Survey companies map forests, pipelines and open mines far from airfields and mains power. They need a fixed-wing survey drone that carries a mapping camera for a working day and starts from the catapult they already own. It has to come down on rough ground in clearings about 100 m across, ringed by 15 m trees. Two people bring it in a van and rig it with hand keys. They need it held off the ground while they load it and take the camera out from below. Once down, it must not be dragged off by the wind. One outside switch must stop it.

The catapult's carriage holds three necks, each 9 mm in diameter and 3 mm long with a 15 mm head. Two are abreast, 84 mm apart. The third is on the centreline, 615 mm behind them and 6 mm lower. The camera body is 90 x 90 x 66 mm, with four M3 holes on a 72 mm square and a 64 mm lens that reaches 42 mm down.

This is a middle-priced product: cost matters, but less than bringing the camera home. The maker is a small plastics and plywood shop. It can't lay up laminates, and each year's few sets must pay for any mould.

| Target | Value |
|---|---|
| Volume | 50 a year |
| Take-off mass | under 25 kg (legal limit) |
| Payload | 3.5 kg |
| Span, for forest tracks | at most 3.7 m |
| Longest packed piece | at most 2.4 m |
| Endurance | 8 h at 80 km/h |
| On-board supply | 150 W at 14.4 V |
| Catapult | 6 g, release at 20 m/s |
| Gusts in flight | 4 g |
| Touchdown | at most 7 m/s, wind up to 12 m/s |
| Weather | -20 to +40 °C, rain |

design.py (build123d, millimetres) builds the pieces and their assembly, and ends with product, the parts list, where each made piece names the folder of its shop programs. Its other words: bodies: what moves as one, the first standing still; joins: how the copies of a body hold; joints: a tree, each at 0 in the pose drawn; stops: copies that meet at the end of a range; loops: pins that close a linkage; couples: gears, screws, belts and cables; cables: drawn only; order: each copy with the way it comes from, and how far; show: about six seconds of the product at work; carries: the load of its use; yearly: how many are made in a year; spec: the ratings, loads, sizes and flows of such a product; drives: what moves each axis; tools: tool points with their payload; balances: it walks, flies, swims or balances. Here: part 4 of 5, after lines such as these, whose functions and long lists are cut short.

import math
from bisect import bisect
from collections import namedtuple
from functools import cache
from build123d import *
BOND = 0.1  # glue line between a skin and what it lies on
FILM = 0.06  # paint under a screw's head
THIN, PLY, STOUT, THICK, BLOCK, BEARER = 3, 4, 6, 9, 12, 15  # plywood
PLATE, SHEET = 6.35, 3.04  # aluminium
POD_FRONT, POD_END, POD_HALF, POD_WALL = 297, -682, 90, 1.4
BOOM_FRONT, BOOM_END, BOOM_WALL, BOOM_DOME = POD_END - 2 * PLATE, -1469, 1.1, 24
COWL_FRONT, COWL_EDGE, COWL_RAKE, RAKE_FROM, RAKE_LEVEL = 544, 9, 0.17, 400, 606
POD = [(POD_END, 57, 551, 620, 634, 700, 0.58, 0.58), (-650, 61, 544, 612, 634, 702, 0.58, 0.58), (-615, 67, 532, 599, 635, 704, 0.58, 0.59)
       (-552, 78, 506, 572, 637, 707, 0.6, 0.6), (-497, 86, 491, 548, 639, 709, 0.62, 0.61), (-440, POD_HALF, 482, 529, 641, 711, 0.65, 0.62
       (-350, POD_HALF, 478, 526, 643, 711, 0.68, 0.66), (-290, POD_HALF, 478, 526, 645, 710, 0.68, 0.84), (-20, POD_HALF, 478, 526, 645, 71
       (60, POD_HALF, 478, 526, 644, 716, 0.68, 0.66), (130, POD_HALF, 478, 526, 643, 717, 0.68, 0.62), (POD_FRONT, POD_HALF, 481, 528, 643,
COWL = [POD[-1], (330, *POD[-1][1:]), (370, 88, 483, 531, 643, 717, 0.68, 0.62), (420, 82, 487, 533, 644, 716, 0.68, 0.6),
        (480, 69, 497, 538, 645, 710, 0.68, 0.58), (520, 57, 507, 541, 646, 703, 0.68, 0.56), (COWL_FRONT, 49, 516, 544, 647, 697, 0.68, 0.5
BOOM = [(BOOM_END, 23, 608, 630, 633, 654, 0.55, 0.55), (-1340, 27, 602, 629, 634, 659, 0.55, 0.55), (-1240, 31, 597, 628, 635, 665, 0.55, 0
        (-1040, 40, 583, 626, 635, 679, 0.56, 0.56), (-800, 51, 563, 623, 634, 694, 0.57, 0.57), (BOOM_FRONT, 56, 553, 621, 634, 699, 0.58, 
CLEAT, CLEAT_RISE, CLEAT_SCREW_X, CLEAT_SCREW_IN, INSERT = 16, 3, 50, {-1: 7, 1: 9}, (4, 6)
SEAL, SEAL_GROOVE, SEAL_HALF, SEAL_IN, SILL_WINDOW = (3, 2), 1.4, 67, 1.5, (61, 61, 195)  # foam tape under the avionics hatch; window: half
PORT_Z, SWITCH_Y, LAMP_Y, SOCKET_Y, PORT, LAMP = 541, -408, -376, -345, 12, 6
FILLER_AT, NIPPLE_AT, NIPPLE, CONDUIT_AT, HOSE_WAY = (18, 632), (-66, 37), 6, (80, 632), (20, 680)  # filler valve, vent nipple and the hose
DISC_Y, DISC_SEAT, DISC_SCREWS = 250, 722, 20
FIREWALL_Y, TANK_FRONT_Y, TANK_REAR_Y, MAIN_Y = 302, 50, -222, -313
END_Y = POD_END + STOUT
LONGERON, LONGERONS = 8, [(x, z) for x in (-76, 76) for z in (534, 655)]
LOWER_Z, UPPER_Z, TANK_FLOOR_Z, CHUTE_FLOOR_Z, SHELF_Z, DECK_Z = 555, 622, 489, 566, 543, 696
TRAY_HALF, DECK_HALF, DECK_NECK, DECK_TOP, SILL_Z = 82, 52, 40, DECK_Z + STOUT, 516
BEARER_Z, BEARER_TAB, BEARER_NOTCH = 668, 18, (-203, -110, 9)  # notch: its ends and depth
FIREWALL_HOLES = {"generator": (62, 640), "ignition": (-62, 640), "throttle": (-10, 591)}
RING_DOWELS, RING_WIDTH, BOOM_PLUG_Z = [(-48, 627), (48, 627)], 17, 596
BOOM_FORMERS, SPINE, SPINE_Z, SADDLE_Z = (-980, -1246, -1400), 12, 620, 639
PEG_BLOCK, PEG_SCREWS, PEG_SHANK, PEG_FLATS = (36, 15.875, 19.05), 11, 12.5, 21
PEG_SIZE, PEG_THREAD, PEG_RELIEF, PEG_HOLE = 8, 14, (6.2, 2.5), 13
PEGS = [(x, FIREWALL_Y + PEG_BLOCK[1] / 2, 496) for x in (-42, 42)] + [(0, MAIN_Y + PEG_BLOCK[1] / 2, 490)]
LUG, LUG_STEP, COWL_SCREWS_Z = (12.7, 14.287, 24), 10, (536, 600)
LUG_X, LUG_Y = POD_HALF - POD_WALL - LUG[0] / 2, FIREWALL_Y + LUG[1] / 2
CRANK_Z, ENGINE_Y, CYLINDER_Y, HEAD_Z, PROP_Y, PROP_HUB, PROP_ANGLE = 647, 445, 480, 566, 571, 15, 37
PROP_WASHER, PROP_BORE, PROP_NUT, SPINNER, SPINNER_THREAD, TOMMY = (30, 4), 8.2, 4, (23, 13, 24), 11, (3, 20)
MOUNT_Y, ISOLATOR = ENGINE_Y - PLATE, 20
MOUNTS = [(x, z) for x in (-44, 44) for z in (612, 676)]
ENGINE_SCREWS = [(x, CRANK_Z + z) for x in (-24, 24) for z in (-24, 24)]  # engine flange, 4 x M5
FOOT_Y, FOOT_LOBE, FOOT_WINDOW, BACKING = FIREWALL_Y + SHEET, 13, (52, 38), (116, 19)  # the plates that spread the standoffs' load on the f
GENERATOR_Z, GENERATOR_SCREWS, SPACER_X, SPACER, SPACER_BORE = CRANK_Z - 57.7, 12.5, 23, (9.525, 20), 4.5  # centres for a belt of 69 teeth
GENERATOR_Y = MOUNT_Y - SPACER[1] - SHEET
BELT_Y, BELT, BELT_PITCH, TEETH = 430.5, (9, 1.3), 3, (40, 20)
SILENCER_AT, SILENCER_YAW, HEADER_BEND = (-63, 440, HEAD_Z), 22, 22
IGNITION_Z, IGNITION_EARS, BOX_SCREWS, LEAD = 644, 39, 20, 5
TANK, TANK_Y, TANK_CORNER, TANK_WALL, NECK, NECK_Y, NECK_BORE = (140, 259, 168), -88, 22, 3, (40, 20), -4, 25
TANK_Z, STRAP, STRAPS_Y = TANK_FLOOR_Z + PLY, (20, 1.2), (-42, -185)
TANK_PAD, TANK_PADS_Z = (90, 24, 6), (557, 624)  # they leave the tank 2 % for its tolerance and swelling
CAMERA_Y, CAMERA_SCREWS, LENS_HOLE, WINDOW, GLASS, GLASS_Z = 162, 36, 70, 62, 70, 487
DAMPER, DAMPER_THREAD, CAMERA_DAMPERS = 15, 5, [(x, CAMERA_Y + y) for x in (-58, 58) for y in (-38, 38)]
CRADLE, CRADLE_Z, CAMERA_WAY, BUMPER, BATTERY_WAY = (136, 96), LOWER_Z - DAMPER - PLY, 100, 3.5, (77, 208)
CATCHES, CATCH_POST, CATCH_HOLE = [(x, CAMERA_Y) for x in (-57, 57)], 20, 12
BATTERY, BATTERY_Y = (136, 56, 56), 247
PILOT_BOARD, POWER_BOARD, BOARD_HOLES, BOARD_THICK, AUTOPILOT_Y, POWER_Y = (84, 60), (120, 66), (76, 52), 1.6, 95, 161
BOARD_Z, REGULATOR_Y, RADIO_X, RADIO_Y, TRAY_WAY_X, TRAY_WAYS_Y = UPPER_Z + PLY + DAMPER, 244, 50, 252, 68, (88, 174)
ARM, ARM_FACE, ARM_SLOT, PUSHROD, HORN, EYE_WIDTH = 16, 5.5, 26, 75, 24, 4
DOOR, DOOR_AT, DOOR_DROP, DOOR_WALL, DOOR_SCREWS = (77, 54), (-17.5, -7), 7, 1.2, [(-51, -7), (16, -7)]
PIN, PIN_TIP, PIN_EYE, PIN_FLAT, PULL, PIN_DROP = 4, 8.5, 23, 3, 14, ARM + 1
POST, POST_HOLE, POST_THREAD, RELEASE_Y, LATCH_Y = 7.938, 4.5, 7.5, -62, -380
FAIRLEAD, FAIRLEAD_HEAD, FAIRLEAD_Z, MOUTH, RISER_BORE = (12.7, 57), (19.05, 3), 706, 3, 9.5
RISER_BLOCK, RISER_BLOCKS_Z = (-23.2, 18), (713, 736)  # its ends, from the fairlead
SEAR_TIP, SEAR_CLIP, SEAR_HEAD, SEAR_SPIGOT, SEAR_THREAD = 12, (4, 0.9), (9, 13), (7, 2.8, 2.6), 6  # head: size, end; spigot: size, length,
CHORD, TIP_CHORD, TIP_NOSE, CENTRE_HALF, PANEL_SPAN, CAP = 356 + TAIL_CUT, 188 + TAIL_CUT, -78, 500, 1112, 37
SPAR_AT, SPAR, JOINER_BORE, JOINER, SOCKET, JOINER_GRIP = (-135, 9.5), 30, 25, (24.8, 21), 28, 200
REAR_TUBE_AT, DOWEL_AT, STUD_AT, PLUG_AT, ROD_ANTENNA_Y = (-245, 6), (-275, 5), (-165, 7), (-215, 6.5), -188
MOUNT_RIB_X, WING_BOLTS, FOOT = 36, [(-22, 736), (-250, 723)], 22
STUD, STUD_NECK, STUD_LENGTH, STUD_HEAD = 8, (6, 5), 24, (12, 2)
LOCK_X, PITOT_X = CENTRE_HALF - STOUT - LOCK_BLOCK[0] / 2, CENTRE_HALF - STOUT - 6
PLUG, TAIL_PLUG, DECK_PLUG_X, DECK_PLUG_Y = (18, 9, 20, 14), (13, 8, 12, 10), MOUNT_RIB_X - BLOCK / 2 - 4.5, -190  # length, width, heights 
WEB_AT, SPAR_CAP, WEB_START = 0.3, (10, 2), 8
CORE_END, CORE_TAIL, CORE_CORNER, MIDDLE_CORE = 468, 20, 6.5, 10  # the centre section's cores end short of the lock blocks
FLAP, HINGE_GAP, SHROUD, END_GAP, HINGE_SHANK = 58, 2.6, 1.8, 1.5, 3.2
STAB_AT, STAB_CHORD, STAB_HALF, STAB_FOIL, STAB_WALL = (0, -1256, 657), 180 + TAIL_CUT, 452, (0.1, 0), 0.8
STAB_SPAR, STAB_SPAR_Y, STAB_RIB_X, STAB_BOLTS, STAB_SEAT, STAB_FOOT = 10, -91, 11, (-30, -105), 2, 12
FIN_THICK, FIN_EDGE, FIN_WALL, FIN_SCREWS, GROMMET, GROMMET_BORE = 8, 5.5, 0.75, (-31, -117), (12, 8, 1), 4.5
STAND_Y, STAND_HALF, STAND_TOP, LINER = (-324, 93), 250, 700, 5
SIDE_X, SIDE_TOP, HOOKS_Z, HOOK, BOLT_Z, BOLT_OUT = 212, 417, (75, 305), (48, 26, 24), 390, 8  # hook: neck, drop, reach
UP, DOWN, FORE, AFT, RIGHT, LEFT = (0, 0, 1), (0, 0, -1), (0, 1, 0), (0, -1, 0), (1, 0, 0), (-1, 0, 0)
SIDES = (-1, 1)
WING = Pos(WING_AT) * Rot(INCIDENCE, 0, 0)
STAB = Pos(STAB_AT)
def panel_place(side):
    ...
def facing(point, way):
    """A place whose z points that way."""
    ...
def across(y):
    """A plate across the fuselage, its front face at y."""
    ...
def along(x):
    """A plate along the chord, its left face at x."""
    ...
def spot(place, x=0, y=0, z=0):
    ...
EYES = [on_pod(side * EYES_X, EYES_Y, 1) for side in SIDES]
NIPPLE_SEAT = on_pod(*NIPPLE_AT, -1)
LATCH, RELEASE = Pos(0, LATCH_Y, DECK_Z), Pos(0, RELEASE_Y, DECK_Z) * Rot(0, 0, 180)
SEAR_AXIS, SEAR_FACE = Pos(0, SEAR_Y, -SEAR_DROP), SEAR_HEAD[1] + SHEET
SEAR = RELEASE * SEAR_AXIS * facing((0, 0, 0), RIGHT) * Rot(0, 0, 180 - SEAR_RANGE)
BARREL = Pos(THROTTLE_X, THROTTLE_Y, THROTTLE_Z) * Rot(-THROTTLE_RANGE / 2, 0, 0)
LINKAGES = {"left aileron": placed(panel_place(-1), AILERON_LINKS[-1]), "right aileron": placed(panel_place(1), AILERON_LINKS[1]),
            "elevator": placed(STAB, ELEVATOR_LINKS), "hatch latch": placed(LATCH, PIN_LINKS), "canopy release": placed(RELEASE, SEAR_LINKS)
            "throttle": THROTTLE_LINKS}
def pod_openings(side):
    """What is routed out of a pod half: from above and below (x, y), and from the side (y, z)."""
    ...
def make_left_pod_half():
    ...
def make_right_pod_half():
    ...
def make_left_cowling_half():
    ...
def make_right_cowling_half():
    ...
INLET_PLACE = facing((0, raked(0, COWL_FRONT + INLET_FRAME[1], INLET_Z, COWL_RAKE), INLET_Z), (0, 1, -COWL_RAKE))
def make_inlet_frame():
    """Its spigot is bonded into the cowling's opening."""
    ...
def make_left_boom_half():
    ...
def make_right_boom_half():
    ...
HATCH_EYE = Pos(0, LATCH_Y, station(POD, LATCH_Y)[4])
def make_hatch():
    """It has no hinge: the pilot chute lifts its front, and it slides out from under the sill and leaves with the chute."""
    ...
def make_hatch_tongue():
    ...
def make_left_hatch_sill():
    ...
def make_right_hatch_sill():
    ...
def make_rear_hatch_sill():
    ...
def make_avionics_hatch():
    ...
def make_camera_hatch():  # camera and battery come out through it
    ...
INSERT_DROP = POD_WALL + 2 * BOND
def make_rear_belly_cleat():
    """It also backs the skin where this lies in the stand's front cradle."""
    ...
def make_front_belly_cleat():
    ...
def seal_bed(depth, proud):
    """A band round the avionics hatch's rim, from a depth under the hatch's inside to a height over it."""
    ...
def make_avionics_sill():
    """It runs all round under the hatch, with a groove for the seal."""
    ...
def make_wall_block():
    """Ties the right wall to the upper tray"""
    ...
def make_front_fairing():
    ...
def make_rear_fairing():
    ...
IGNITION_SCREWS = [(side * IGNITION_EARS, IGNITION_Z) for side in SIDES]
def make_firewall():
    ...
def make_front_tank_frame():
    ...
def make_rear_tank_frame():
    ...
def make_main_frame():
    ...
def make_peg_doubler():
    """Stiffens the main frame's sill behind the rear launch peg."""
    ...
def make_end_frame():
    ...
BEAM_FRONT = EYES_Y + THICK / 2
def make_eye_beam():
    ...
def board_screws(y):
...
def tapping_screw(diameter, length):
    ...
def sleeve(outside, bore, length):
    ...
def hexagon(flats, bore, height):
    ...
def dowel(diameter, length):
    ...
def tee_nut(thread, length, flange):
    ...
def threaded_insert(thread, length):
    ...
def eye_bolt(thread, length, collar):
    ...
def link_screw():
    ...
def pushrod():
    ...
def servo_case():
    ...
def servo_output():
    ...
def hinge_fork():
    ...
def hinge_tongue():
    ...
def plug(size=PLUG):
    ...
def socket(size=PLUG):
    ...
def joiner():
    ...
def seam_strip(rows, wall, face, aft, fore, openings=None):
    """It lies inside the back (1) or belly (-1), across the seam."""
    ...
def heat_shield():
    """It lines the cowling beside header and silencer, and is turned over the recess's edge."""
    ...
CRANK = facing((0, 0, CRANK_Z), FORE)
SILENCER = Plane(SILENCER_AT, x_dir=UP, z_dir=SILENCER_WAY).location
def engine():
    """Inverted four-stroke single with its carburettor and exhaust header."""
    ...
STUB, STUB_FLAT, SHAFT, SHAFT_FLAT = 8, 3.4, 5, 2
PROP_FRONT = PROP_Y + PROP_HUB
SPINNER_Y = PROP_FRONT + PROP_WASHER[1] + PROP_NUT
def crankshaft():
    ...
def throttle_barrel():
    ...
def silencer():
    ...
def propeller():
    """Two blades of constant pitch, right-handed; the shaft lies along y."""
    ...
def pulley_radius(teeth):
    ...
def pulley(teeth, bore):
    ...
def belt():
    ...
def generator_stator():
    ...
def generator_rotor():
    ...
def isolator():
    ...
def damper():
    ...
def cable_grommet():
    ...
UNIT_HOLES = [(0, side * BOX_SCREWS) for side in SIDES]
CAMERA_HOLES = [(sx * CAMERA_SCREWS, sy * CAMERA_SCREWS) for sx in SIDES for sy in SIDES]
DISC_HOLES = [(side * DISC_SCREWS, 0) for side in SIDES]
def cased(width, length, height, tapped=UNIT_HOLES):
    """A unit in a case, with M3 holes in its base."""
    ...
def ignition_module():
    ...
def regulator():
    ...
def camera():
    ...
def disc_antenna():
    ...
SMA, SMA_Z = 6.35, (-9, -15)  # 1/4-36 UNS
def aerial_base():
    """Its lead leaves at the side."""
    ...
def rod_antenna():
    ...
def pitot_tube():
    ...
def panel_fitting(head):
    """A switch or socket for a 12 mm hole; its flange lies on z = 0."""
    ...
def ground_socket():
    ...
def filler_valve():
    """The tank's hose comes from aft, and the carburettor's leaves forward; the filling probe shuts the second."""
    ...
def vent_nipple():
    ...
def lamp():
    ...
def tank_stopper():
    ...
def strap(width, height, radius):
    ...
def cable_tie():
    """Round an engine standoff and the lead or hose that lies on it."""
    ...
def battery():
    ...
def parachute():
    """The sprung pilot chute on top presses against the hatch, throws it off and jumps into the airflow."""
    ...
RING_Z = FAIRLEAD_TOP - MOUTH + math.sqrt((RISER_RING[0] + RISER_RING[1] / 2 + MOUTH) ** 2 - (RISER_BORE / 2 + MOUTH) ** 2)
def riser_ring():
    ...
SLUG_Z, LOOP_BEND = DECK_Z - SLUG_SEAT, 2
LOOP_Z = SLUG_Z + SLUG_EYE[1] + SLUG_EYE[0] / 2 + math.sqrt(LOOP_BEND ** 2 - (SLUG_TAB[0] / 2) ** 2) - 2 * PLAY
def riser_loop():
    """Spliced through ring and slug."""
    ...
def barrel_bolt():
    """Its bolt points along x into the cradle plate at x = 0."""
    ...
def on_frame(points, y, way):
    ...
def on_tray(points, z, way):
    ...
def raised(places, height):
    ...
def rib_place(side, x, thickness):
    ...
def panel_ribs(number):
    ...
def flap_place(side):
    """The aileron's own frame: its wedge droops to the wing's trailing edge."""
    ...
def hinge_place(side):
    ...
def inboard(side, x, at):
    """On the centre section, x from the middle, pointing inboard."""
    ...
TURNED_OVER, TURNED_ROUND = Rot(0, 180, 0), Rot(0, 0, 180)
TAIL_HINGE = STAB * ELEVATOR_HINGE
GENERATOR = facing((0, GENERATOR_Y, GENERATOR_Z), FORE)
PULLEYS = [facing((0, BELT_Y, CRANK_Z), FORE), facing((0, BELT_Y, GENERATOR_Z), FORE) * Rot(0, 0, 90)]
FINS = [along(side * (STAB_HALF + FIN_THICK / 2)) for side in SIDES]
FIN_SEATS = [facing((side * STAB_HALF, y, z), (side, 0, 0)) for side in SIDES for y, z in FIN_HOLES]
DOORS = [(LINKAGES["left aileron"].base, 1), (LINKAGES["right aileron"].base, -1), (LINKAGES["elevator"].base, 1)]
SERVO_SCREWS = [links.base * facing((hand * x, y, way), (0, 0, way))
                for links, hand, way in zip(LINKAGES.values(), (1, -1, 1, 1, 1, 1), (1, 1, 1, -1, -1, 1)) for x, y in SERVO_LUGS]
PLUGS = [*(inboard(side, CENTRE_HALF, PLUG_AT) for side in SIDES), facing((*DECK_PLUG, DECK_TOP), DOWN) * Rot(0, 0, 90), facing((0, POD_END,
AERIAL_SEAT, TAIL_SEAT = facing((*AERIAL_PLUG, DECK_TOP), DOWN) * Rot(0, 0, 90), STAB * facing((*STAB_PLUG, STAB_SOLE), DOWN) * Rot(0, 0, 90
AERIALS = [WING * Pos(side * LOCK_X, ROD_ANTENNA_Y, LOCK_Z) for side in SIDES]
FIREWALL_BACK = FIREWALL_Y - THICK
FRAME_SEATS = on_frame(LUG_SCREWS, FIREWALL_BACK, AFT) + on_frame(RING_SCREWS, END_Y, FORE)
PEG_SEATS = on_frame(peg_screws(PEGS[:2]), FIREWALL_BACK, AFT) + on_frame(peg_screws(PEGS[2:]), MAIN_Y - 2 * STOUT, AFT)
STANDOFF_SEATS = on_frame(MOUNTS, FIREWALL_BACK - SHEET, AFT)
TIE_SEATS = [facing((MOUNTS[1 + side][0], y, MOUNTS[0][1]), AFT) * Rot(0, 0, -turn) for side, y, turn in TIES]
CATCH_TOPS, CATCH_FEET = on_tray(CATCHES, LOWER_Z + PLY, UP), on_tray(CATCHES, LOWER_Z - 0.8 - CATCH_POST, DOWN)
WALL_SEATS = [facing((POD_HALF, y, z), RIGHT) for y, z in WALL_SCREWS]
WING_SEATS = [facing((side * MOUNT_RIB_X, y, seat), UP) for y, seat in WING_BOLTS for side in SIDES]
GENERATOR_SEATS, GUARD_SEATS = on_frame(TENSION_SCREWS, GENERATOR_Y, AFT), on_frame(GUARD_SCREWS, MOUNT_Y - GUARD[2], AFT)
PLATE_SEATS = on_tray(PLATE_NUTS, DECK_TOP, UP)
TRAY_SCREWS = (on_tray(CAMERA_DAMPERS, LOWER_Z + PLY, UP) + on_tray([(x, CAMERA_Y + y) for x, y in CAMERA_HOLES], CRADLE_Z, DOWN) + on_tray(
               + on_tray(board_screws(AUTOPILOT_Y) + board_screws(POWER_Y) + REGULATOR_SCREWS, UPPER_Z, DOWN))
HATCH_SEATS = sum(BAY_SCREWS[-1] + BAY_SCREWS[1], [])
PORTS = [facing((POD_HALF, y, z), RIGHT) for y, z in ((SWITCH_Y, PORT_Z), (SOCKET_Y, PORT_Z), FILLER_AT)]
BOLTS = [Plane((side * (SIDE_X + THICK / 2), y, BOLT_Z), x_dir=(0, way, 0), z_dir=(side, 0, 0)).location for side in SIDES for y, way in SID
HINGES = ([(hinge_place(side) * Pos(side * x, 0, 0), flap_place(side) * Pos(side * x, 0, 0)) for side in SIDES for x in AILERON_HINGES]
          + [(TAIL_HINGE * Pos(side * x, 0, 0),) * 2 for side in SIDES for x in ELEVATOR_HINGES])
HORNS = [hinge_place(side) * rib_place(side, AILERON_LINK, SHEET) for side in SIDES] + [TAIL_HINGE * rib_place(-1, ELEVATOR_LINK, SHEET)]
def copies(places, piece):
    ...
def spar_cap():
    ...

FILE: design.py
if __name__ == "__main__":
    assembly = Compound(children=[
        across(FIREWALL_Y) * make_firewall(),  # Firewall-1
        across(TANK_FRONT_Y) * make_front_tank_frame(),  # Front tank frame-1
        across(TANK_REAR_Y) * make_rear_tank_frame(),  # Rear tank frame-1
        across(MAIN_Y) * make_main_frame(),  # Main frame-1
        across(MAIN_Y - STOUT) * make_peg_doubler(),  # Peg doubler-1
        across(END_Y) * make_end_frame(),  # End frame-1
        across(BEAM_FRONT) * make_eye_beam(),  # Eye beam-1
        *copies(on_frame(LONGERONS, FIREWALL_Y, AFT), sleeve(LONGERON, LONGERON - 2, FIREWALL_Y - MAIN_Y + STOUT)),  # Longeron
        facing((CONDUIT_AT[0], FIREWALL_Y, CONDUIT_AT[1]), AFT) * sleeve(LONGERON, LONGERON - 2, FIREWALL_Y - TANK_FRONT_Y + PLY),  # Fuel conduit-1
        Pos(0, 0, LOWER_Z) * make_lower_tray(),  # Lower tray-1
        Pos(0, 0, UPPER_Z) * make_upper_tray(),  # Upper tray-1
        Pos(0, 0, TANK_FLOOR_Z) * make_tank_floor(),  # Tank floor-1
        Pos(0, 0, CHUTE_FLOOR_Z) * make_parachute_floor(),  # Parachute floor-1
        Pos(0, 0, SHELF_Z) * make_throttle_shelf(),  # Throttle shelf-1
        Pos(0, 0, DECK_Z) * make_deck(),  # Deck-1
        *copies([along(side * MOUNT_RIB_X - BEARER / 2) for side in SIDES], make_wing_bearer()),  # Wing bearer
        Pos(0, 0, DECK_Z) * make_release_plate(),  # Release plate-1
        *copies(raised(PLATE_SEATS, 0.8), cap_screw(4, 35)),  # Plate screw
        *copies(on_tray(WING_NUTS[:2], BEARER_Z, UP) + on_tray(WING_NUTS[2:], DECK_Z, UP), tee_nut(5, STOUT, 15)),  # Wing T-nut
        *copies(on_tray(STAB_NUTS, SADDLE_Z, UP) + on_tray(PLATE_NUTS, BEARER_Z, UP), tee_nut(4, STOUT, 11)),  # Small T-nut
        *copies(on_frame(FIREWALL_HOLES.values(), FIREWALL_BACK, FORE), cable_grommet()),  # Cable grommet
        make_left_pod_half(),  # Left pod half-1
        make_right_pod_half(),  # Right pod half-1
        make_left_cowling_half(),  # Left cowling half-1
        make_right_cowling_half(),  # Right cowling half-1
        seam_strip(POD, POD_WALL, -1, END_Y + 1, TANK_FRONT_Y, pod_openings(1)[1]),  # Pod keel strip-1
        seam_strip(COWL, POD_WALL, -1, FIREWALL_Y + 2, COWL_FRONT - 30),  # Cowling keel strip-1
        seam_strip(COWL, POD_WALL, 1, FIREWALL_Y + 2, COWL_FRONT - 30),  # Cowling back strip-1
        heat_shield(),  # Heat shield-1
        INLET_PLACE * make_inlet_frame(),  # Inlet frame-1
        make_front_fairing(),  # Front fairing-1
        make_rear_fairing(),  # Rear fairing-1
        *copies([Pos(side * LUG_X, LUG_Y, z) for side in SIDES for z in COWL_SCREWS_Z], make_cowling_lug()),  # Cowling lug
        *copies([facing((side * POD_HALF, LUG_Y, z), (side, 0, 0)) for side in SIDES for z in COWL_SCREWS_Z], button_screw(4, 12)),  # Cowling screw
        *copies(map(Pos, PEGS), make_peg_block()),  # Peg block
        *copies(map(Pos, PEGS), make_launch_peg()),  # Launch peg
        *copies(PEG_SEATS, sleeve(12, 4.3, 1)),  # Peg washer
        *copies(raised(PEG_SEATS, 1), cap_screw(4, 20)),  # Peg screw
        *copies(FRAME_SEATS + GENERATOR_SEATS + GUARD_SEATS + PLATE_SEATS + CATCH_TOPS + on_tray(CATCHES, LOWER_Z, DOWN), sleeve(9, 4.3, 0.8)),  # Washer M4
        *copies(raised(FRAME_SEATS, 0.8), cap_screw(4, 20)),  # Frame screw
        SCOOP_PLACE * make_air_scoop(),  # Air scoop-1
        SCOOP_PLACE * scoop_filter(),  # Scoop filter-1
        *copies(raised(WALL_SEATS, -POD_WALL - BOND - BLOCK), make_wall_block()),  # Wall block
        *copies(WALL_SEATS, tapping_screw(2.9, 13)),  # Wall screw
        make_camera_hatch(),  # Camera hatch-1
        make_avionics_hatch(),  # Avionics hatch-1
        make_rear_belly_cleat(),  # Rear belly cleat-1
        make_front_belly_cleat(),  # Front belly cleat-1
        make_avionics_sill(),  # Avionics sill-1
        seal_bed(SEAL_GROOVE, SEAL[1] - SEAL_GROOVE),  # Hatch seal-1
        *copies(raised(HATCH_SEATS, -INSERT_DROP), threaded_insert(3, INSERT[1])),  # Hatch insert
        *copies(raised(HATCH_SEATS, FILM), button_screw(3, 8)),  # Hatch screw
        make_window_frame(),  # Window frame-1
        Pos(0, CAMERA_Y, GLASS_Z) * make_window_gasket(),  # Window gasket-1
        Pos(0, CAMERA_Y, GLASS_Z + 1) * turned([(0, 0), (GLASS / 2, 0), (GLASS / 2, 2), (0, 2)]),  # Camera window-1
        make_antenna_pad(),  # Antenna pad-1
        Pos(0, DISC_Y, DISC_SEAT) * disc_antenna(),  # Satellite antenna-1
        PORTS[0] * panel_fitting([(13, 0), (13, 2), (8, 3), (5, 12), (0, 13)]),  # Main switch-1
        PORTS[1] * ground_socket(),  # Ground socket-1
        PORTS[2] * filler_valve(),  # Filler valve-1
        NIPPLE_SEAT * vent_nipple(),  # Vent nipple-1
        *copies(raised(PORTS, -POD_WALL - 6), hexagon(18, PORT, 6)),  # Panel nut
        facing((POD_HALF, LAMP_Y, PORT_Z), RIGHT) * lamp(),  # Status lamp-1
        *copies(EYES, eye_bolt(3, 15, 6)),  # Screw eye
        # engine bay
        across(FOOT_Y) * make_foot_plate(),  # Foot plate-1
        *copies([facing((0, FIREWALL_BACK, z), AFT) for _, z in MOUNTS[:2]], make_backing_bar()),  # Backing bar
        *copies(on_frame(MOUNTS, FOOT_Y, FORE), make_engine_standoff()),  # Engine standoff
        *copies(TIE_SEATS, cable_tie()),  # Cable tie
        *copies(raised(STANDOFF_SEATS, 1), cap_screw(5, 25)),  # Standoff screw
        *copies(on_frame(MOUNTS, MOUNT_Y - ISOLATOR, FORE), isolator()),  # Engine isolator
        across(ENGINE_Y) * make_engine_plate(),  # Engine plate-1
        *copies(on_frame(MOUNTS, ENGINE_Y, FORE) + on_frame(ENGINE_SCREWS, MOUNT_Y, AFT), cap_screw(5, 12)),  # Engine screw
        engine(),  # Engine-1
        CRANK * crankshaft(),  # Crankshaft-1
        BARREL * throttle_barrel(),  # Throttle barrel-1
        SILENCER * silencer(),  # Silencer-1
        facing((0, FOOT_Y, IGNITION_Z), FORE) * ignition_module(),  # Ignition module-1
        *copies(on_frame(IGNITION_SCREWS, FOOT_Y + 3.5, FORE), cap_screw(3, 6)),  # Ignition screw
        *copies(on_frame(IGNITION_SCREWS, FOOT_Y + 3, FORE), sleeve(7, 3.2, 0.5)),  # Washer M3
        Pos(0, PROP_Y, CRANK_Z) * Rot(0, PROP_ANGLE, 0) * propeller(),  # Propeller-1
        CRANK * Pos(0, 0, PROP_FRONT) * make_propeller_washer(),  # Propeller washer-1
        CRANK * Pos(0, 0, SPINNER_Y - PROP_NUT) * hexagon(13, 8, PROP_NUT),  # Propeller nut-1
        CRANK * Pos(0, 0, SPINNER_Y) * make_spinner_nut(),  # Spinner nut-1
        *copies(raised(GENERATOR_SEATS, -SHEET - SPACER[1]), make_generator_spacer()),  # Generator spacer
        GENERATOR * make_generator_plate(),  # Generator plate-1
        *copies(raised(GENERATOR_SEATS, 0.8), cap_screw(4, 30)),  # Tension screw
        GENERATOR * generator_stator(),  # Generator stator-1
        GENERATOR * Rot(0, 0, 90) * generator_rotor(),  # Generator rotor-1
        PULLEYS[0] * pulley(TEETH[0], STUB),  # Crank pulley-1
        PULLEYS[1] * pulley(TEETH[1], SHAFT),  # Generator pulley-1
        *copies([place * facing((flat, 0, 0), RIGHT) * Pos(0, 0, 5) for place, flat in zip(PULLEYS, (STUB_FLAT, SHAFT_FLAT))], turned([(0, -5), (1.15, -5), (1.5, -4.65), (1.5, 0), (0, 0)])),  # Pulley set screw
        facing((0, BELT_Y, CRANK_Z), AFT) * belt(),  # Generator belt-1
        across(MOUNT_Y) * make_belt_guard(),  # Belt guard-1
        *copies(raised(GUARD_SEATS, 0.8), cap_screw(4, 30)),  # Guard screw
        # tank, camera and avionics
        make_fuel_tank(),  # Fuel tank-1
        *copies([facing((0, y, z), way) for y, way in ((TANK_FRONT_Y - PLY, AFT), (TANK_REAR_Y, FORE)) for z in TANK_PADS_Z], make_tank_pad()),  # Tank pad
        Pos(0, NECK_Y, TANK_Z + TANK[2] + NECK[1]) * tank_stopper(),  # Tank stopper-1
        *copies([facing((0, y, TANK_FLOOR_Z + (TANK[2] + PLY) / 2), AFT) for y in STRAPS_Y], strap(TANK[0], TANK[2] + PLY, TANK_CORNER)),  # Tank strap
        Pos(0, BATTERY_Y, LOWER_Z - BATTERY[2]) * battery(),  # Battery-1
        facing((0, BATTERY_Y, LOWER_Z + (PLY - BATTERY[2]) / 2), RIGHT) * strap(BATTERY[1], BATTERY[2] + PLY, 0.1),  # Battery strap-1
        *copies(on_tray(CAMERA_DAMPERS, LOWER_Z, DOWN) + on_tray(board_screws(AUTOPILOT_Y), UPPER_Z + PLY, UP), damper()),  # Damper
        Pos(0, 0, CRADLE_Z) * make_camera_cradle(),  # Camera cradle-1
        Pos(0, 0, LOWER_Z) * make_camera_bumper(),  # Camera bumper-1
        *copies(raised(CATCH_FEET, -CATCH_POST), hexagon(7, 4, CATCH_POST)),  # Catch post
        *copies(CATCH_FEET, sleeve(20, 4.3, 1.2)),  # Catch washer
        *copies(raised(CATCH_TOPS, 0.8) + raised(CATCH_FEET, 1.2), button_screw(4, 12)),  # Catch screw
        Pos(0, CAMERA_Y, CRADLE_Z + PLY) * camera(),  # Survey camera-1
        *copies(on_tray(board_screws(POWER_Y), UPPER_Z + PLY, UP), hexagon(5.5, 3, DAMPER)),  # Board spacer
        Pos(0, AUTOPILOT_Y, BOARD_Z) * make_autopilot_board(),  # Autopilot board-1
        Pos(0, POWER_Y, BOARD_Z) * make_power_board(),  # Power board-1
        Pos(0, REGULATOR_Y, UPPER_Z + PLY) * regulator(),  # Generator regulator-1
        Pos(-RADIO_X, RADIO_Y, LOWER_Z + PLY) * cased(44, 70, 16),  # Radio modem-1
        Pos(RADIO_X, RADIO_Y, LOWER_Z + PLY) * cased(44, 70, 14),  # Survey receiver-1
        *copies(on_tray(RADIO_SCREWS, LOWER_Z + BOND, DOWN), countersunk_screw(3, 8)),  # Radio screw
        *copies(TRAY_SCREWS + on_frame([(side * GENERATOR_SCREWS, GENERATOR_Z) for side in SIDES], GENERATOR_Y + SHEET, FORE), button_screw(3, 8)),  # Unit screw
        *copies(on_tray(board_screws(AUTOPILOT_Y) + board_screws(POWER_Y), BOARD_Z + BOARD_THICK, UP)
                + on_tray([(x, DISC_Y + y) for x, y in DISC_HOLES], DISC_SEAT - 2.5, DOWN), button_screw(3, 6)),  # Short screw
        # parachute
        parachute(),  # Parachute-1
        make_hatch(),  # Hatch-1
        make_hatch_tongue(),  # Hatch tongue-1
        make_left_hatch_sill(),  # Left hatch sill-1
        make_right_hatch_sill(),  # Right hatch sill-1
        make_rear_hatch_sill(),  # Rear hatch sill-1
        LATCH * make_pin_guide(),  # Pin guide-1
        RELEASE * make_release_block(),  # Release block-1
        SEAR * make_release_sear(),  # Release sear-1
        SEAR * Pos(0, 0, CLIP_Z - 0.7) * e_clip(SEAR_CLIP[0], 9, 0.7),  # Sear clip-1
        SEAR * Pos(0, 0, SEAR_HEAD[1]) * make_sear_lever(),  # Sear lever-1
        SEAR * Pos(0, 0, SEAR_FACE) * sleeve(9, 3.2, 0.8),  # Sear washer-1
        SEAR * Pos(0, 0, SEAR_FACE + 0.8) * button_screw(3, 6),  # Sear screw-1
        *copies(on_tray(GUIDE_BOLTS, DECK_TOP, UP), button_screw(4, 12)),  # Guide screw
        LATCH * facing((0, 0, -PIN_DROP), FORE) * make_lock_pin(),  # Lock pin-1
        Pos(0, LATCH_Y, POST_FOOT) * make_hatch_post(),  # Hatch post-1
        *copies([Pos(0, RELEASE_Y, z) for z in RISER_BLOCKS_Z], make_riser_block()),  # Riser block
        Pos(0, RELEASE_Y, FAIRLEAD_Z) * make_fairlead(),  # Fairlead-1
        Pos(0, RELEASE_Y, RING_Z) * riser_ring(),  # Riser ring-1
        Pos(0, RELEASE_Y, LOOP_Z) * riser_loop(),  # Riser loop-1
        Pos(0, RELEASE_Y, SLUG_Z) * make_riser_slug(),  # Riser slug-1
        *copies([HATCH_EYE, Pos(0, BOOM_FRONT + PLATE / 2, RING_TOP - BOND)], eye_bolt(3, 8, 6)),  # Cord eye
        # servos and linkages
        *copies([links.servo for links in LINKAGES.values()], servo_case()),  # Servo
        *copies([links.arm for links in LINKAGES.values()], servo_output()),  # Servo output
        *copies([links.rod for links in LINKAGES.values()], pushrod()),  # Pushrod
        *copies([links.near for links in LINKAGES.values()] + [links.far for links in LINKAGES.values()], link_screw()),  # Link screw
        *copies(SERVO_SCREWS + [base * facing((hand * x, y, -DOOR_DROP), DOWN) for base, hand in DOORS for x, y in DOOR_SCREWS], tapping_screw(2.2, 6.5)),  # Servo screw
        *copies([DOORS[0][0], DOORS[2][0]], make_servo_door()),  # Servo door
        DOORS[1][0] * make_right_servo_door(),  # Right servo door-1
        DOORS[0][0] * make_left_door_frame(),  # Left door frame-1
        DOORS[1][0] * make_right_door_frame(),  # Right door frame-1
        DOORS[2][0] * make_tail_door_frame(),  # Tail door frame-1
        *copies(HORNS, make_control_horn()),  # Control horn
        *copies([fixed for fixed, _ in HINGES], hinge_fork()),  # Hinge fork
        *copies([moving for _, moving in HINGES], hinge_tongue()),  # Hinge tongue
        *copies([fixed * facing((0, HINGE_GAP + PLY, 0), FORE) for fixed, _ in HINGES], make_hinge_block()),  # Hinge block
        *copies(PLUGS, plug()),  # Plug
        *copies(PLUGS, socket()),  # Socket
        AERIAL_SEAT * plug(),  # Aerial plug-1
        AERIAL_SEAT * socket(),  # Aerial socket-1
        TAIL_SEAT * plug(TAIL_PLUG),  # Tail plug-1
        TAIL_SEAT * socket(TAIL_PLUG),  # Tail socket-1
        # centre section
        WING * make_centre_upper_skin(),  # Centre upper skin-1
        WING * make_centre_lower_skin(),  # Centre lower skin-1
        inboard(-1, CENTRE_HALF, SPAR_AT) * sleeve(SPAR, JOINER_BORE, 2 * CENTRE_HALF),  # Wing spar-1
        inboard(-1, CENTRE_HALF, REAR_TUBE_AT) * sleeve(LONGERON, LONGERON - 2, 2 * CENTRE_HALF),  # Rear spar-1
        *copies([along(side * MOUNT_RIB_X - BLOCK / 2) for side in SIDES], make_wing_mount_rib()),  # Wing mount rib
        WING * along(-MIDDLE_CORE / 2) * make_middle_core(),  # Middle core-1
        *copies([WING * Pos(side * (CORE_START + CORE_HALF), 0, 0) for side in SIDES], make_centre_nose_core()),  # Centre nose core
        *copies([WING * Pos(side * (CORE_START + CORE_HALF), 0, 0) for side in SIDES], make_centre_rear_core()),  # Centre rear core
        *copies([WING * rib_place(side, CENTRE_HALF - STOUT, STOUT) for side in SIDES], make_centre_end_rib()),  # Centre end rib
        *copies([WING * Pos(side * LOCK_X, 0, 0) for side in SIDES], make_lock_block()),  # Lock block
        *copies([WING * Pos(side * LOCK_X, STUD_AT[0], STUD_AT[1] + STUD_NECK[0] / 2 + 20) for side in SIDES], cap_screw(4, 20)),  # Panel lock screw
        *copies(AERIALS, aerial_base()),  # Aerial base
        *copies(AERIALS, rod_antenna()),  # Rod antenna
        WING * Pos(PITOT_X, 0, 0) * pitot_tube(),  # Pitot tube-1
        *copies(WING_SEATS + STANDOFF_SEATS, sleeve(10, 5.3, 1)),  # Washer M5
        *copies(raised(WING_SEATS[:2], 1), cap_screw(5, 70)),  # Front wing bolt
        *copies(raised(WING_SEATS[2:], 1), cap_screw(5, 30)),  # Rear wing bolt
        # outer panels
        panel_place(-1) * make_left_wing_upper_skin(),  # Left wing upper skin-1
        panel_place(-1) * make_left_wing_lower_skin(),  # Left wing lower skin-1
        panel_place(1) * make_right_wing_upper_skin(),  # Right wing upper skin-1
        panel_place(1) * make_right_wing_lower_skin(),  # Right wing lower skin-1
        panel_place(-1) * Pos(-PANEL_SPAN, 0, 0) * make_left_tip_cap(),  # Left tip cap-1
        panel_place(1) * Pos(PANEL_SPAN, 0, 0) * make_right_tip_cap(),  # Right tip cap-1
        *copies([WING * rib_place(side, CENTRE_HALF, STOUT) for side in SIDES], make_root_rib()),  # Root rib
        *copies(panel_ribs(0), make_socket_rib()),  # Socket rib
        *copies(panel_ribs(1), make_middle_rib()),  # Middle rib
        *copies(panel_ribs(2), make_tip_rib()),  # Tip rib
        panel_place(-1) * make_left_root_nose_core(),  # Left root nose core-1
        panel_place(-1) * make_left_root_rear_core(),  # Left root rear core-1
        panel_place(-1) * make_left_inner_nose_core(),  # Left inner nose core-1
        panel_place(-1) * make_left_inner_rear_core(),  # Left inner rear core-1
        panel_place(-1) * make_left_outer_nose_core(),  # Left outer nose core-1
        panel_place(-1) * make_left_outer_rear_core(),  # Left outer rear core-1
        panel_place(1) * make_right_root_nose_core(),  # Right root nose core-1
        panel_place(1) * make_right_root_rear_core(),  # Right root rear core-1
        panel_place(1) * make_right_inner_nose_core(),  # Right inner nose core-1
        panel_place(1) * make_right_inner_rear_core(),  # Right inner rear core-1
        panel_place(1) * make_right_outer_nose_core(),  # Right outer nose core-1
        panel_place(1) * make_right_outer_rear_core(),  # Right outer rear core-1
        *copies([panel_place(side) * web_place(side) for side in SIDES], make_shear_web()),  # Shear web

        *copies([panel_place(side) * cap_place(side, face) for side in SIDES for face in SIDES], spar_cap()),  # Spar cap
        *copies([hinge_place(-1) * Pos(0, HINGE_GAP, 0) * TURNED_ROUND * across(0), hinge_place(1) * across(HINGE_GAP + PLY)], make_aileron_spar()),  # Aileron spar
        *copies([inboard(side, CENTRE_HALF + JOINER_GRIP, SPAR_AT) for side in SIDES], sleeve(SOCKET, JOINER_BORE, JOINER_GRIP)),  # Joiner socket
        *copies([WING * Pos(side * CENTRE_HALF, 0, SPAR_AT[1]) * Rot(0, 90 - 90 * side, 0) * Pos(0, 0, -BLOCK / 2) for side in SIDES], make_socket_block()),  # Socket block
        *copies([inboard(side, CENTRE_HALF + JOINER_GRIP, SPAR_AT) for side in SIDES], joiner()),  # Wing joiner
        *copies([inboard(side, CENTRE_HALF, STUD_AT) for side in SIDES], make_lock_stud()),  # Lock stud
        *copies([inboard(side, CENTRE_HALF + 10, DOWEL_AT) for side in SIDES], dowel(6, 24)),  # Incidence pin
        *copies([flap_place(-1) * TURNED_OVER, flap_place(1)], make_aileron()),  # Aileron
        # boom
        across(POD_END) * make_pod_ring(),  # Pod ring-1
        across(POD_END - PLATE) * make_boom_ring(),  # Boom ring-1
        *copies(on_frame(RING_DOWELS, BOOM_FRONT, FORE), dowel(4, 12)),  # Ring dowel
        across(BOOM_FRONT) * make_boom_frame(),  # Boom frame-1
        across(BOOM_FORMERS[0]) * make_middle_former(),  # Middle former-1
        across(BOOM_FORMERS[1]) * make_tail_former(),  # Tail former-1
        across(BOOM_FORMERS[2]) * make_last_former(),  # Last former-1
        facing((0, BOOM_FRONT, SPINE_Z), AFT) * sleeve(SPINE, SPINE - 2, BOOM_FRONT - BOOM_FORMERS[2] + PLY),  # Boom spine-1
        Pos(0, 0, SADDLE_Z) * make_tail_saddle(),  # Tail saddle-1
        make_left_boom_half(),  # Left boom half-1
        make_right_boom_half(),  # Right boom half-1
        seam_strip(BOOM, BOOM_WALL, -1, BOOM_END + BOOM_DOME + 4, BOOM_FRONT - STOUT - 1),  # Boom keel strip-1
        seam_strip(BOOM, BOOM_WALL, 1, BOOM_FORMERS[1] + 1, BOOM_FRONT - STOUT - 1),  # Boom back strip-1
        # tail
        STAB * make_stabiliser_upper_skin(),  # Stabiliser upper skin-1
        STAB * make_stabiliser_lower_skin(),  # Stabiliser lower skin-1
        STAB * facing((-STAB_HALF, STAB_SPAR_Y, 0), RIGHT) * sleeve(STAB_SPAR, STAB_SPAR - 2, 2 * STAB_HALF),  # Stabiliser spar-1
        *copies([STAB * along(side * STAB_RIB_X - THICK / 2) for side in SIDES], make_stabiliser_mount_rib()),  # Stabiliser mount rib
        STAB * make_left_stabiliser_core(),  # Left stabiliser core-1
        STAB * make_right_stabiliser_core(),  # Right stabiliser core-1
        *copies([STAB * rib_place(side, STAB_HALF - BLOCK, BLOCK) for side in SIDES], make_stabiliser_end_rib()),  # Stabiliser end rib
        TAIL_HINGE * across(HINGE_GAP + PLY) * make_elevator_spar(),  # Elevator spar-1
        TAIL_HINGE * TURNED_OVER * make_left_elevator(),  # Left elevator-1
        TAIL_HINGE * make_right_elevator(),  # Right elevator-1
        TAIL_HINGE * make_elevator_yoke(),  # Elevator yoke-1
        *copies(on_tray(STAB_NUTS, STAB_AT[2] + STAB_SEAT, UP), cap_screw(4, 20)),  # Tail bolt
        *copies(FINS, make_fin_left_skin()),  # Fin left skin
        *copies(FINS, make_fin_right_skin()),  # Fin right skin
        *copies(raised(FINS, -FIN_CORE / 2), make_fin_core()),  # Fin core
        *copies(raised(FINS, -FIN_CORE / 2), make_fin_foot()),  # Fin foot
        *copies(FIN_SEATS, make_fin_grommet()),  # Fin grommet
        *copies(FIN_SEATS, threaded_insert(4, 8)),  # Fin insert
        *copies(raised(FIN_SEATS, FIN_THICK + GROMMET[2]), button_screw(4, 16)),  # Fin screw
        # stand
        *copies([across(y + THICK / 2) for y in STAND_Y], make_cradle_plate()),  # Cradle plate
        *copies([across(y + 4) for y in STAND_Y], make_cradle_liner()),  # Cradle liner
        *copies([along(side * SIDE_X - THICK / 2) for side in SIDES], make_side_plate()),  # Side plate
        *copies(BOLTS, barrel_bolt()),  # Stand bolt
        *copies([facing((side * (SIDE_X + THICK / 2 + 1.5), y, z), (side, 0, 0)) for side in SIDES for y, z in BOLT_SCREWS], tapping_screw(2.9, 9.5)),  # Stand screw
    ])


# ---------------------------------------------------------------- product

ORANGE, WHITE, GREY, BROWN = "#f0440c paint", "white paint", "#8f9294 paint", "#2b1d14 paint"
ALUMINIUM, STAINLESS, HARD_STEEL = "aluminium 6061-T6", "stainless steel 303", "stainless steel 420"


def made(material, finish, *names, **more):
    return {name: {"folder": name.lower().replace(" ", "_"), "material": material, "finish": finish, **more} for name in names}


def unit(what, finish, material, grams=None, threads=()):
    return {"bought": what, "finish": finish, "material": material, **({"grams": grams} if grams else {}), **({"threads": list(threads)} if threads else {})}


def thread(male, diameter, start, end, pitch=None):
    return {"male": male, "d": diameter, "pitch": pitch or {3: 0.5, 4: 0.7, 5: 0.8, 6: 1, 8: 1.25}[diameter], "from": list(start), "to": list(end)}


def tapped(diameter, places, start, end):
    return [thread(False, diameter, (x, y, start), (x, y, end)) for x, y in places]


def carbon(what, volume):
    return unit(what, "black plastic", "carbon fibre epoxy", round(1.55e-3 * volume))


def tube(outside, bore, length, more=""):
    return carbon(f"carbon fibre tube {outside:g} x {bore:g} x {length:.0f}{more}", math.pi / 4 * (outside ** 2 - bore ** 2) * length)


AXIS = [(0, 0)]
CLEATS = ["Rear belly cleat", "Front belly cleat"]
PANEL_CORES = {hand: [f"{hand.title()} {bay} {end} core" for bay in CORE_SPANS for end in ("nose", "rear")] for hand in ("left", "right")}
STRIPS = ["Pod keel strip", "Cowling keel strip", "Cowling back strip", "Boom keel strip", "Boom back strip"]
ENGINE = "four-stroke petrol motor 40 cc 2.3 kW, with pump carburettor and Hall sensor"
SERVO = "digital wing servo 30 x 10, 6 V 1.1 N m, steel gears, magnetic encoder"
DYNAMO = "brushless outrunner generator 35 x 36, 14 V 150 W"
HINGE = "barbed nylon hinge point 3.2"
ARM_THREAD = thread(False, 3, (ARM_FACE, 0, -ARM), (ARM_FACE - 3, 0, -ARM))

# Screws into metal are set with thread lock; cowling, hatch, fin, wing and panel lock screws, which are undone in the field, have a nylon patch instead.
PIECES = {
    **made("PC-ABS", ORANGE, "Left pod half", "Right pod half", "Left boom half", "Right boom half", "Hatch", "Camera hatch", "Avionics hatch",
           "Centre upper skin", "Centre lower skin", "Left wing upper skin", "Left wing lower skin", "Right wing upper skin", "Right wing lower skin",
           "Stabiliser upper skin", "Stabiliser lower skin", "Fin left skin", "Fin right skin"),
    **made("PPSU", ORANGE.replace("paint", "plastic"), "Left cowling half", "Right cowling half"),
    **made("plywood", "birch", "Firewall", "Front tank frame", "Rear tank frame", "Main frame", "End frame", "Eye beam", "Lower tray", "Upper tray", "Tank floor",
           "Parachute floor", "Throttle shelf", "Deck", "Wing bearer", "Release plate", "Peg doubler", "Camera cradle", "Boom frame", "Middle former",
           "Tail former", "Last former", "Tail saddle",
           "Wing mount rib", "Centre end rib", "Root rib", "Socket rib", "Middle rib", "Hinge block", "Wall block",
           "Tip rib", "Shear web", "Aileron spar", "Elevator spar", "Stabiliser mount rib", "Riser block", "Socket block", "Fin foot"),
    **made("plywood", BROWN, "Cradle plate", "Side plate"),
    **made("spruce", ORANGE, "Aileron", "Left elevator", "Right elevator"),
    **made("PETG", WHITE, "Left tip cap", "Right tip cap"),
    **made("PETG", ORANGE, "Front fairing", "Rear fairing"),
    **made("PETG", "black plastic", "Avionics sill", "Left hatch sill", "Right hatch sill", "Rear hatch sill"),
    **made("ASA", ORANGE, "Servo door", "Right servo door", "Air scoop", "Antenna pad", "Stabiliser end rib"),
    **made("ASA", GREY, "Inlet frame"),
    **made("ASA", "black plastic", "Left door frame", "Right door frame", "Tail door frame", "Window frame", "Belt guard", "Hatch tongue", *CLEATS),
    **made("foam", "dark grey foam", "Cradle liner", "Tank pad"),
    **made("foam", "white foam", "Fin core", "Middle core", "Centre nose core", "Centre rear core", *PANEL_CORES["left"], *PANEL_CORES["right"],
           "Left stabiliser core", "Right stabiliser core"),
    **made("rubber EPDM", "black rubber", "Window gasket", "Camera bumper"),
    **made("HDPE", "white plastic", "Fuel tank"),
    **made("FR4", "green", "Autopilot board", "Power board"),
    **made(ALUMINIUM, GREY, "Pod ring", "Boom ring"),
    **made(ALUMINIUM, "aluminium", "Cowling lug", "Engine standoff", "Engine plate", "Generator plate", "Generator spacer", "Propeller washer",
           "Pin guide", "Lock block", "Control horn", "Fin grommet", "Hatch post", "Fairlead", "Release block", "Sear lever", "Foot plate", "Backing bar"),
    **made(ALUMINIUM, "aluminium", "Spinner nut", threads=tapped(8, AXIS, 0, SPINNER_THREAD)),
    **made(ALUMINIUM, "aluminium", "Peg block", threads=tapped(PEG_SIZE, AXIS, 0, PEG_BLOCK[2])),
    **made(HARD_STEEL, "stainless steel", "Launch peg", threads=[thread(True, PEG_SIZE, (0, 0, PEG_THREAD), (0, 0, PEG_RELIEF[1]))]),
    **made(HARD_STEEL, "stainless steel", "Lock pin", "Release sear", "Riser slug"),
    **made(STAINLESS, "stainless steel", "Lock stud"),
    **made("stainless steel 304", "stainless steel", "Elevator yoke"),
    "Longeron": tube(LONGERON, LONGERON - 2, FIREWALL_Y - MAIN_Y + STOUT),
    "Wing spar": tube(SPAR, JOINER_BORE, 2 * CENTRE_HALF, ", wound on a mandrel, bore +0.1/0"),
    "Rear spar": tube(LONGERON, LONGERON - 2, 2 * CENTRE_HALF),
    "Joiner socket": tube(SOCKET, JOINER_BORE, JOINER_GRIP),
    "Wing joiner": tube(*JOINER, 2 * JOINER_GRIP, ", ground to +-0.05, ends chamfered"),
    "Fuel conduit": tube(LONGERON, LONGERON - 2, FIREWALL_Y - TANK_FRONT_Y + PLY),
    **{name: {**unit("glass fibre epoxy strip 24 x 0.5, cut to length", "#b9bf9a plastic", "glass fibre epoxy"), "flexible": True} for name in STRIPS},
    "Heat shield": {**unit("self-adhesive aluminised glass fibre heat shield mat 0.8, for 1000 C radiant heat, cut to shape", "aluminium", "glass fibre", 12), "flexible": True},
    "Hatch seal": unit("self-adhesive closed-cell EPDM foam tape 3 x 2", "black foam", "foam"),
    "Scoop filter": unit("water-repellent open-cell filter foam 46 x 8 x 5, drawn squeezed", "black foam", "foam", 0.2),
    "Boom spine": tube(SPINE, SPINE - 2, BOOM_FRONT - BOOM_FORMERS[2] + PLY),
    "Stabiliser spar": tube(STAB_SPAR, STAB_SPAR - 2, 2 * STAB_HALF),
    "Spar cap": carbon("pultruded carbon fibre strip 10 x 2", PANEL_SPAN * math.prod(SPAR_CAP)),
    "Engine": unit(ENGINE, "aluminium", "aluminium", 1080, [*(thread(False, 5, (x, ENGINE_Y, z), (x, ENGINE_Y + 7, z)) for x, z in ENGINE_SCREWS),
                                                           thread(True, 12, spot(SILENCER, z=8), SILENCER_AT, 1)]),
    "Crankshaft": unit(ENGINE, "steel", "steel", 200, [thread(True, 8, (0, 0, SPINNER_Y + 9), (0, 0, PROP_FRONT - 2))]),
    "Throttle barrel": unit(ENGINE, "steel", "steel", 15, [thread(False, 3, (0, 0, -ARM), (-3, 0, -ARM))]),
    "Silencer": unit("cone silencer for a 40 cc four-stroke, with union nut M12 x 1", "stainless steel", "aluminium", 90, [thread(False, 12, (0, 0, 0), (0, 0, 10), 1)]),
    "Ignition module": unit("electronic ignition unit 6 V 0.5 A", "aluminium", "aluminium", 110),
    "Engine isolator": unit("rubber isolator 20 x 20, M5 stud and socket, NBR", "black rubber", "steel", 18,
                            [thread(True, 5, (0, 0, -10), (0, 0, 0)), *tapped(5, AXIS, ISOLATOR, ISOLATOR - 7)]),
    "Propeller": unit("carbon propeller 17 x 12, two blades, right-handed", "#3a3a3c plastic", "carbon fibre epoxy", 90),
    "Generator stator": unit(DYNAMO, "aluminium", "steel", 120, tapped(3, [(side * GENERATOR_SCREWS, 0) for side in SIDES], 0, -6)),
    "Generator rotor": unit(DYNAMO, "black paint", "steel", 70),
    "Crank pulley": unit("timing pulley HTD 3M, 40 teeth, bore 8", "aluminium", "aluminium", threads=[thread(False, 3, (STUB / 2, 0, 0), (pulley_radius(TEETH[0]), 0, 0))]),
    "Generator pulley": unit("timing pulley HTD 3M, 20 teeth, bore 5", "aluminium", "aluminium", threads=[thread(False, 3, (SHAFT / 2, 0, 0), (pulley_radius(TEETH[1]), 0, 0))]),
    "Generator belt": unit("timing belt HTD 207-3M-9", "black rubber", "rubber CR"),
    "Generator regulator": unit("generator rectifier and regulator 14.4 V 150 W", "black paint", "aluminium", 360, tapped(3, [(side * BOX_SCREWS, 0) for side in SIDES], 0, 8)),
    "Battery": unit("LiFePO4 battery 13.2 V 5 Ah with protection board and thermistor", "blue plastic", "plastic", 680),
    "Battery strap": {**unit("hook-and-loop strap 20 x 400", "black fabric", "fabric", 6), "flexible": True},
    "Cable tie": {**unit("cable tie 3.6 x 100, heat-stabilised", "black plastic", "PA6"), "flexible": True},
    "Tank strap": {**unit("hook-and-loop strap 20 x 700", "black fabric", "fabric", 10), "flexible": True},
    "Tank stopper": unit("expanding fuel tank stopper 25, with clamp screw, feed and vent nipples, clunk and filter", "black rubber", "rubber FKM", 35),
    "Survey camera": unit("full-frame mapping camera with 35 mm lens, 12 V 8 W", "black paint", "aluminium", 1170, tapped(3, CAMERA_HOLES, 0, 8)),
    "Camera window": unit("optical glass disc 70 x 2", "clear", "glass"),
    "Damper": unit("rubber damper 10 x 15, two M3 sockets, NBR", "black rubber", "steel", 3, tapped(3, AXIS, 0, DAMPER_THREAD) + tapped(3, AXIS, DAMPER, DAMPER - DAMPER_THREAD)),
    "Cable grommet": unit("grommet for a hole of 14 in a wall of 9, bore 10", "black rubber", "rubber NBR"),
    "Board spacer": unit("hexagon spacer M3 x 15", "brass", "brass", threads=tapped(3, AXIS, 0, DAMPER)),
    "Radio modem": unit("radio modem 868 MHz, two antenna ports, 12 V 4 W", "aluminium", "aluminium", 85, tapped(3, UNIT_HOLES, 0, 8)),
    "Survey receiver": unit("dual-band GNSS survey receiver with event input and compass, 5 V 2 W", "aluminium", "aluminium", 70, tapped(3, UNIT_HOLES, 0, 8)),
    "Satellite antenna": unit("GNSS disc antenna 70 x 14", "white plastic", "plastic", 75, tapped(3, DISC_HOLES, 0, 5)),
    "Aerial base": unit("SMA aerial base with M6 stud and side lead, 50 ohm", "nickel", "brass", 6,
                        [thread(True, 6, (0, 0, 8), (0, 0, 0)), thread(True, SMA, (0, 0, SMA_Z[1]), (0, 0, SMA_Z[0] + 1), 0.706)]),
    "Rod antenna": unit("rod antenna 868 MHz, 50 ohm, SMA plug", "black plastic", "plastic", 10, [thread(False, SMA, (0, 0, SMA_Z[0]), (0, 0, SMA_Z[1]), 0.706)]),
    "Filler valve": unit("in-line petrol filler valve with cap, FKM seals, M12 x 1", "aluminium", "aluminium", 12, [thread(True, PORT, (0, 0, -8), (0, 0, 0), 1)]),
    "Vent nipple": unit("tank vent nipple for a hole of 6 and a hose of 3 bore", "aluminium", "aluminium"),
    "Catch post": unit("hexagon spacer M4 x 20", "brass", "brass", threads=tapped(4, AXIS, 0, CATCH_POST)),
    "Catch washer": unit("fender washer 4.3 x 20 x 1.2", "stainless steel", "stainless steel 304"),
    "Pitot tube": unit("pitot-static probe with I2C airspeed sensor, 5 V", "aluminium", "aluminium", 14),
    "Main switch": unit("sealed two-pole toggle switch 28 V 20 A, M12 x 1", "black plastic", "plastic", 22, [thread(True, PORT, (0, 0, -11), (0, 0, 0), 1)]),
    "Ground socket": unit("sealed power socket with cap 12 V 10 A, M12 x 1", "black plastic", "plastic", 18, [thread(True, PORT, (0, 0, -11), (0, 0, 0), 1)]),
    "Status lamp": unit("sealed panel indicator LED 6 mm with built-in resistor, 12 V", "green plastic", "plastic", 0.6),
    "Plug": unit("keyed plug, 9 poles, 5 A", "black plastic", "PA6", 5),
    "Socket": unit("keyed socket, 9 poles, 5 A", "black plastic", "PA6", 4),
    "Aerial plug": unit("keyed plug, two coaxial contacts, 50 ohm", "black plastic", "PA6", 7),
    "Aerial socket": unit("keyed socket, two coaxial contacts, 50 ohm", "black plastic", "PA6", 6),
    "Tail plug": unit("keyed plug, 3 poles, 5 A", "black plastic", "PA6", 2),
    "Tail socket": unit("keyed socket, 3 poles, 5 A", "black plastic", "PA6", 2),
    "Parachute": unit("parachute 12 m2 in its bag, with sprung pilot chute and riser", "white fabric", "fabric", 1200),
    "Riser ring": unit("welded ring 4 x 12, stainless, working load 2 kN", "stainless steel", "stainless steel 316"),
    "Riser loop": unit("spliced loop of Dyneema cord 2.5, breaking load 10 kN", "grey fabric", "fabric", 1),
    "Sear washer": unit("large washer 3.2 x 9 x 0.8", "stainless steel", "stainless steel 304"),
    "Peg washer": unit("large washer 4.3 x 12 x 1", "stainless steel", "stainless steel 304"),
    "Servo": unit(SERVO, "black plastic", "aluminium", 27),
    "Servo output": unit(SERVO, "aluminium", "aluminium", 3, [ARM_THREAD]),
    "Pushrod": unit("pushrod M3 with two rod ends, 75 between centres", "steel", "steel", 6),
    "Link screw": unit("shoulder screw 4 x 4.4, M3, thread lock", "stainless steel", "stainless steel 304", threads=[thread(True, 3, (0, 0, -3), (0, 0, 0))]),
    "Hinge fork": unit(HINGE, "white plastic", "PA6"),
    "Hinge tongue": unit(HINGE, "white plastic", "PA6"),
    "Wing T-nut": unit("T-nut M5", "zinc steel", "steel", threads=tapped(5, AXIS, -1, STOUT)),
    "Small T-nut": unit("T-nut M4", "zinc steel", "steel", threads=tapped(4, AXIS, -1, STOUT)),
    "Screw eye": unit("screw eye 3 x 15", "stainless steel", "stainless steel 304", threads=[thread(True, 3, (0, 0, -15), (0, 0, 0), -1.3)]),
    "Cord eye": unit("eye bolt M3 x 8", "stainless steel", "stainless steel 304", threads=[thread(True, 3, (0, 0, -8), (0, 0, 0))]),
    "Stand bolt": unit("barrel bolt 36 x 28, bolt 6", "zinc steel", "steel", 22),
    **{name: {"bought": size} for name, size in {
        "Cowling screw": "ISO7380 M4x12", "Washer M4": "ISO7089 M4", "Washer M5": "ISO7089 M5", "Frame screw": "ISO4762 M4x20", "Standoff screw": "ISO4762 M5x25",
        "Engine screw": "ISO4762 M5x12", "Ignition screw": "ISO4762 M3x6", "Tension screw": "ISO4762 M4x30", "Unit screw": "ISO7380 M3x8",
        "Short screw": "ISO7380 M3x6", "Guide screw": "ISO7380 M4x12", "Panel lock screw": "ISO4762 M4x20", "Front wing bolt": "ISO4762 M5x70",
        "Rear wing bolt": "ISO4762 M5x30", "Tail bolt": "ISO4762 M4x20", "Fin screw": "ISO7380 M4x16", "Servo screw": "TAPPING 2.2x6.5",
        "Stand screw": "TAPPING 2.9x9.5", "Ring dowel": "ISO2338 4x12", "Incidence pin": "ISO2338 6x24",
        "Propeller nut": "ISO4035 M8", "Panel nut": "ISO4035 M12x1", "Pulley set screw": "ISO4026 M3x5", "Fin insert": "INSERT M4x8",
        "Hatch insert": "INSERT M3x6", "Hatch screw": "ISO7380 M3x8", "Peg screw": "ISO4762 M4x20", "Plate screw": "ISO4762 M4x35",
        "Guard screw": "ISO4762 M4x30", "Washer M3": "ISO7089 M3", "Sear clip": "DIN6799 4", "Sear screw": "ISO7380 M3x6", "Catch screw": "ISO7380 M4x12",
        "Radio screw": "ISO10642 M3x8", "Wall screw": "TAPPING 2.9x13"}.items()},
}


def the(name, *numbers):
    """Copies by their numbers; the first, if none is given."""
    return [f"{name}-{n}" for n in numbers or [1]]


def run(name, first, last):
    return the(name, *range(first, last + 1))


def firsts(*names):
    return [f"{name}-1" for name in names]


def joined(kind, ones, others):
    return [[a, b, kind] for a in ones for b in others]


def glued(ones, others):
    return joined("glue", ones, others)


def xyz(vector):
    return [round(v, 4) for v in vector]


def put(names, way, travel):
    return {"put": names, "from": xyz(way), "travel": travel}


def group(name, first, steps, way, travel):
    """What is built aside on its first piece, and then put in."""
    return [{"group": name, "steps": [{"put": first}, *steps]}, put(["@" + name], way, travel)]


def each(names, ways, travel):
    return [put([name], way, travel) for name, way in zip(names, ways)]


HANDS = {-1: ("left", 1), 1: ("right", 2)}
POD_HALVES, COWL_HALVES, BOOM_HALVES = (firsts(f"Left {part} half", f"Right {part} half") for part in ("pod", "cowling", "boom"))
POD_FRAMES = firsts("Firewall", "Front tank frame", "Rear tank frame", "Main frame")
BOOM_FRAMES = firsts("Boom frame", "Middle former", "Tail former", "Last former")
CENTRE_SKINS, STAB_SKINS = (firsts(f"{part} upper skin", f"{part} lower skin") for part in ("Centre", "Stabiliser"))
CENTRE_RIBS, CENTRE_CORES = run("Wing mount rib", 1, 2) + run("Centre end rib", 1, 2), run("Centre nose core", 1, 2) + run("Centre rear core", 1, 2) + the("Middle core")
STAB_RIBS, STAB_CORES = run("Stabiliser mount rib", 1, 2) + run("Stabiliser end rib", 1, 2), firsts("Left stabiliser core", "Right stabiliser core")
RIB_NAMES, HATCH_SILLS, FAIRINGS = ["Socket rib", "Middle rib", "Tip rib"], firsts("Left hatch sill", "Right hatch sill"), firsts("Front fairing", "Rear fairing")

# The window gasket is a bed that is bonded to frame and glass, and isn't squeezed. Skins are bonded with filled adhesive, which also closes the trailing edges.
# Lock studs, incidence pins and plugs are bonded with their mates in place, and the hatch's tongue with the hatch in place, so that the cutting tolerances drop out.
JOINS = [
    *glued(POD_FRAMES + firsts("End frame", "Eye beam"), POD_HALVES), *glued(POD_FRAMES, run("Longeron", 1, 4)),
    *glued(POD_FRAMES[:2], the("Fuel conduit")), *glued(the("Eye beam"), the("Longeron", 2, 4)),
    *glued(firsts("Lower tray", "Upper tray"), POD_FRAMES[:2]), *glued(the("Tank floor"), POD_FRAMES[1:3]), *glued(the("Deck"), POD_FRAMES[2:]),
    *glued(run("Wing bearer", 1, 2), POD_FRAMES[1:3]), *glued(firsts("Lower tray", "Peg doubler"), POD_HALVES), *glued(the("Peg doubler"), the("Main frame")),
    *glued(the("Parachute floor"), firsts("Main frame", "End frame")), *glued(the("Throttle shelf"), the("Firewall")),
    *glued(the("End frame"), firsts("Pod ring", "Rear hatch sill") + the("Socket", 4)), *glued(the("Release plate"), the("Socket", 3) + the("Aerial socket")),
    *joined("press", the("Deck"), run("Wing T-nut", 3, 4)), *joined("press", the("Tail saddle"), run("Small T-nut", 1, 4)),
    *joined("press", the("Firewall"), run("Cable grommet", 1, 3)), *glued(POD_FRAMES[1:2], run("Tank pad", 1, 2)), *glued(POD_FRAMES[2:3], run("Tank pad", 3, 4)),
    *glued(the("Lower tray"), the("Camera bumper")), *glued(the("Upper tray"), run("Wall block", 1, 2)), *joined("tie", the("Cable tie", 3), the("Engine standoff", 3)),
    *glued(run("Riser block", 1, 2), CENTRE_RIBS[:2] + the("Fairlead")), *joined("tie", the("Riser loop"), firsts("Riser ring", "Riser slug")),
    *([*pair, "glue"] for pair in (POD_HALVES, COWL_HALVES, BOOM_HALVES, CENTRE_SKINS, STAB_SKINS)),
    *glued(POD_HALVES, firsts("Antenna pad", "Avionics sill", "Rear hatch sill", STRIPS[0], *CLEATS) + FAIRINGS), *glued(the("Camera hatch"), the("Window frame")),
    *glued(POD_HALVES[:1], HATCH_SILLS[:1] + the("Vent nipple")), *glued(POD_HALVES[1:], HATCH_SILLS[1:] + firsts("Air scoop", "Status lamp")),
    *joined("press", the("Air scoop"), the("Scoop filter")),
    *glued(the("Avionics sill"), firsts("Front tank frame", "Eye beam", "Hatch seal")), *joined("press", the("Avionics sill"), run("Hatch insert", 5, 8)),
    *glued(COWL_HALVES, firsts("Inlet frame", *STRIPS[1:3])), *glued(COWL_HALVES[:1], the("Heat shield")), *glued(BOOM_HALVES, firsts(*STRIPS[3:])),
    *glued(the("Window gasket"), firsts("Window frame", "Camera window")), *joined("press", the("Tank stopper"), the("Fuel tank")),
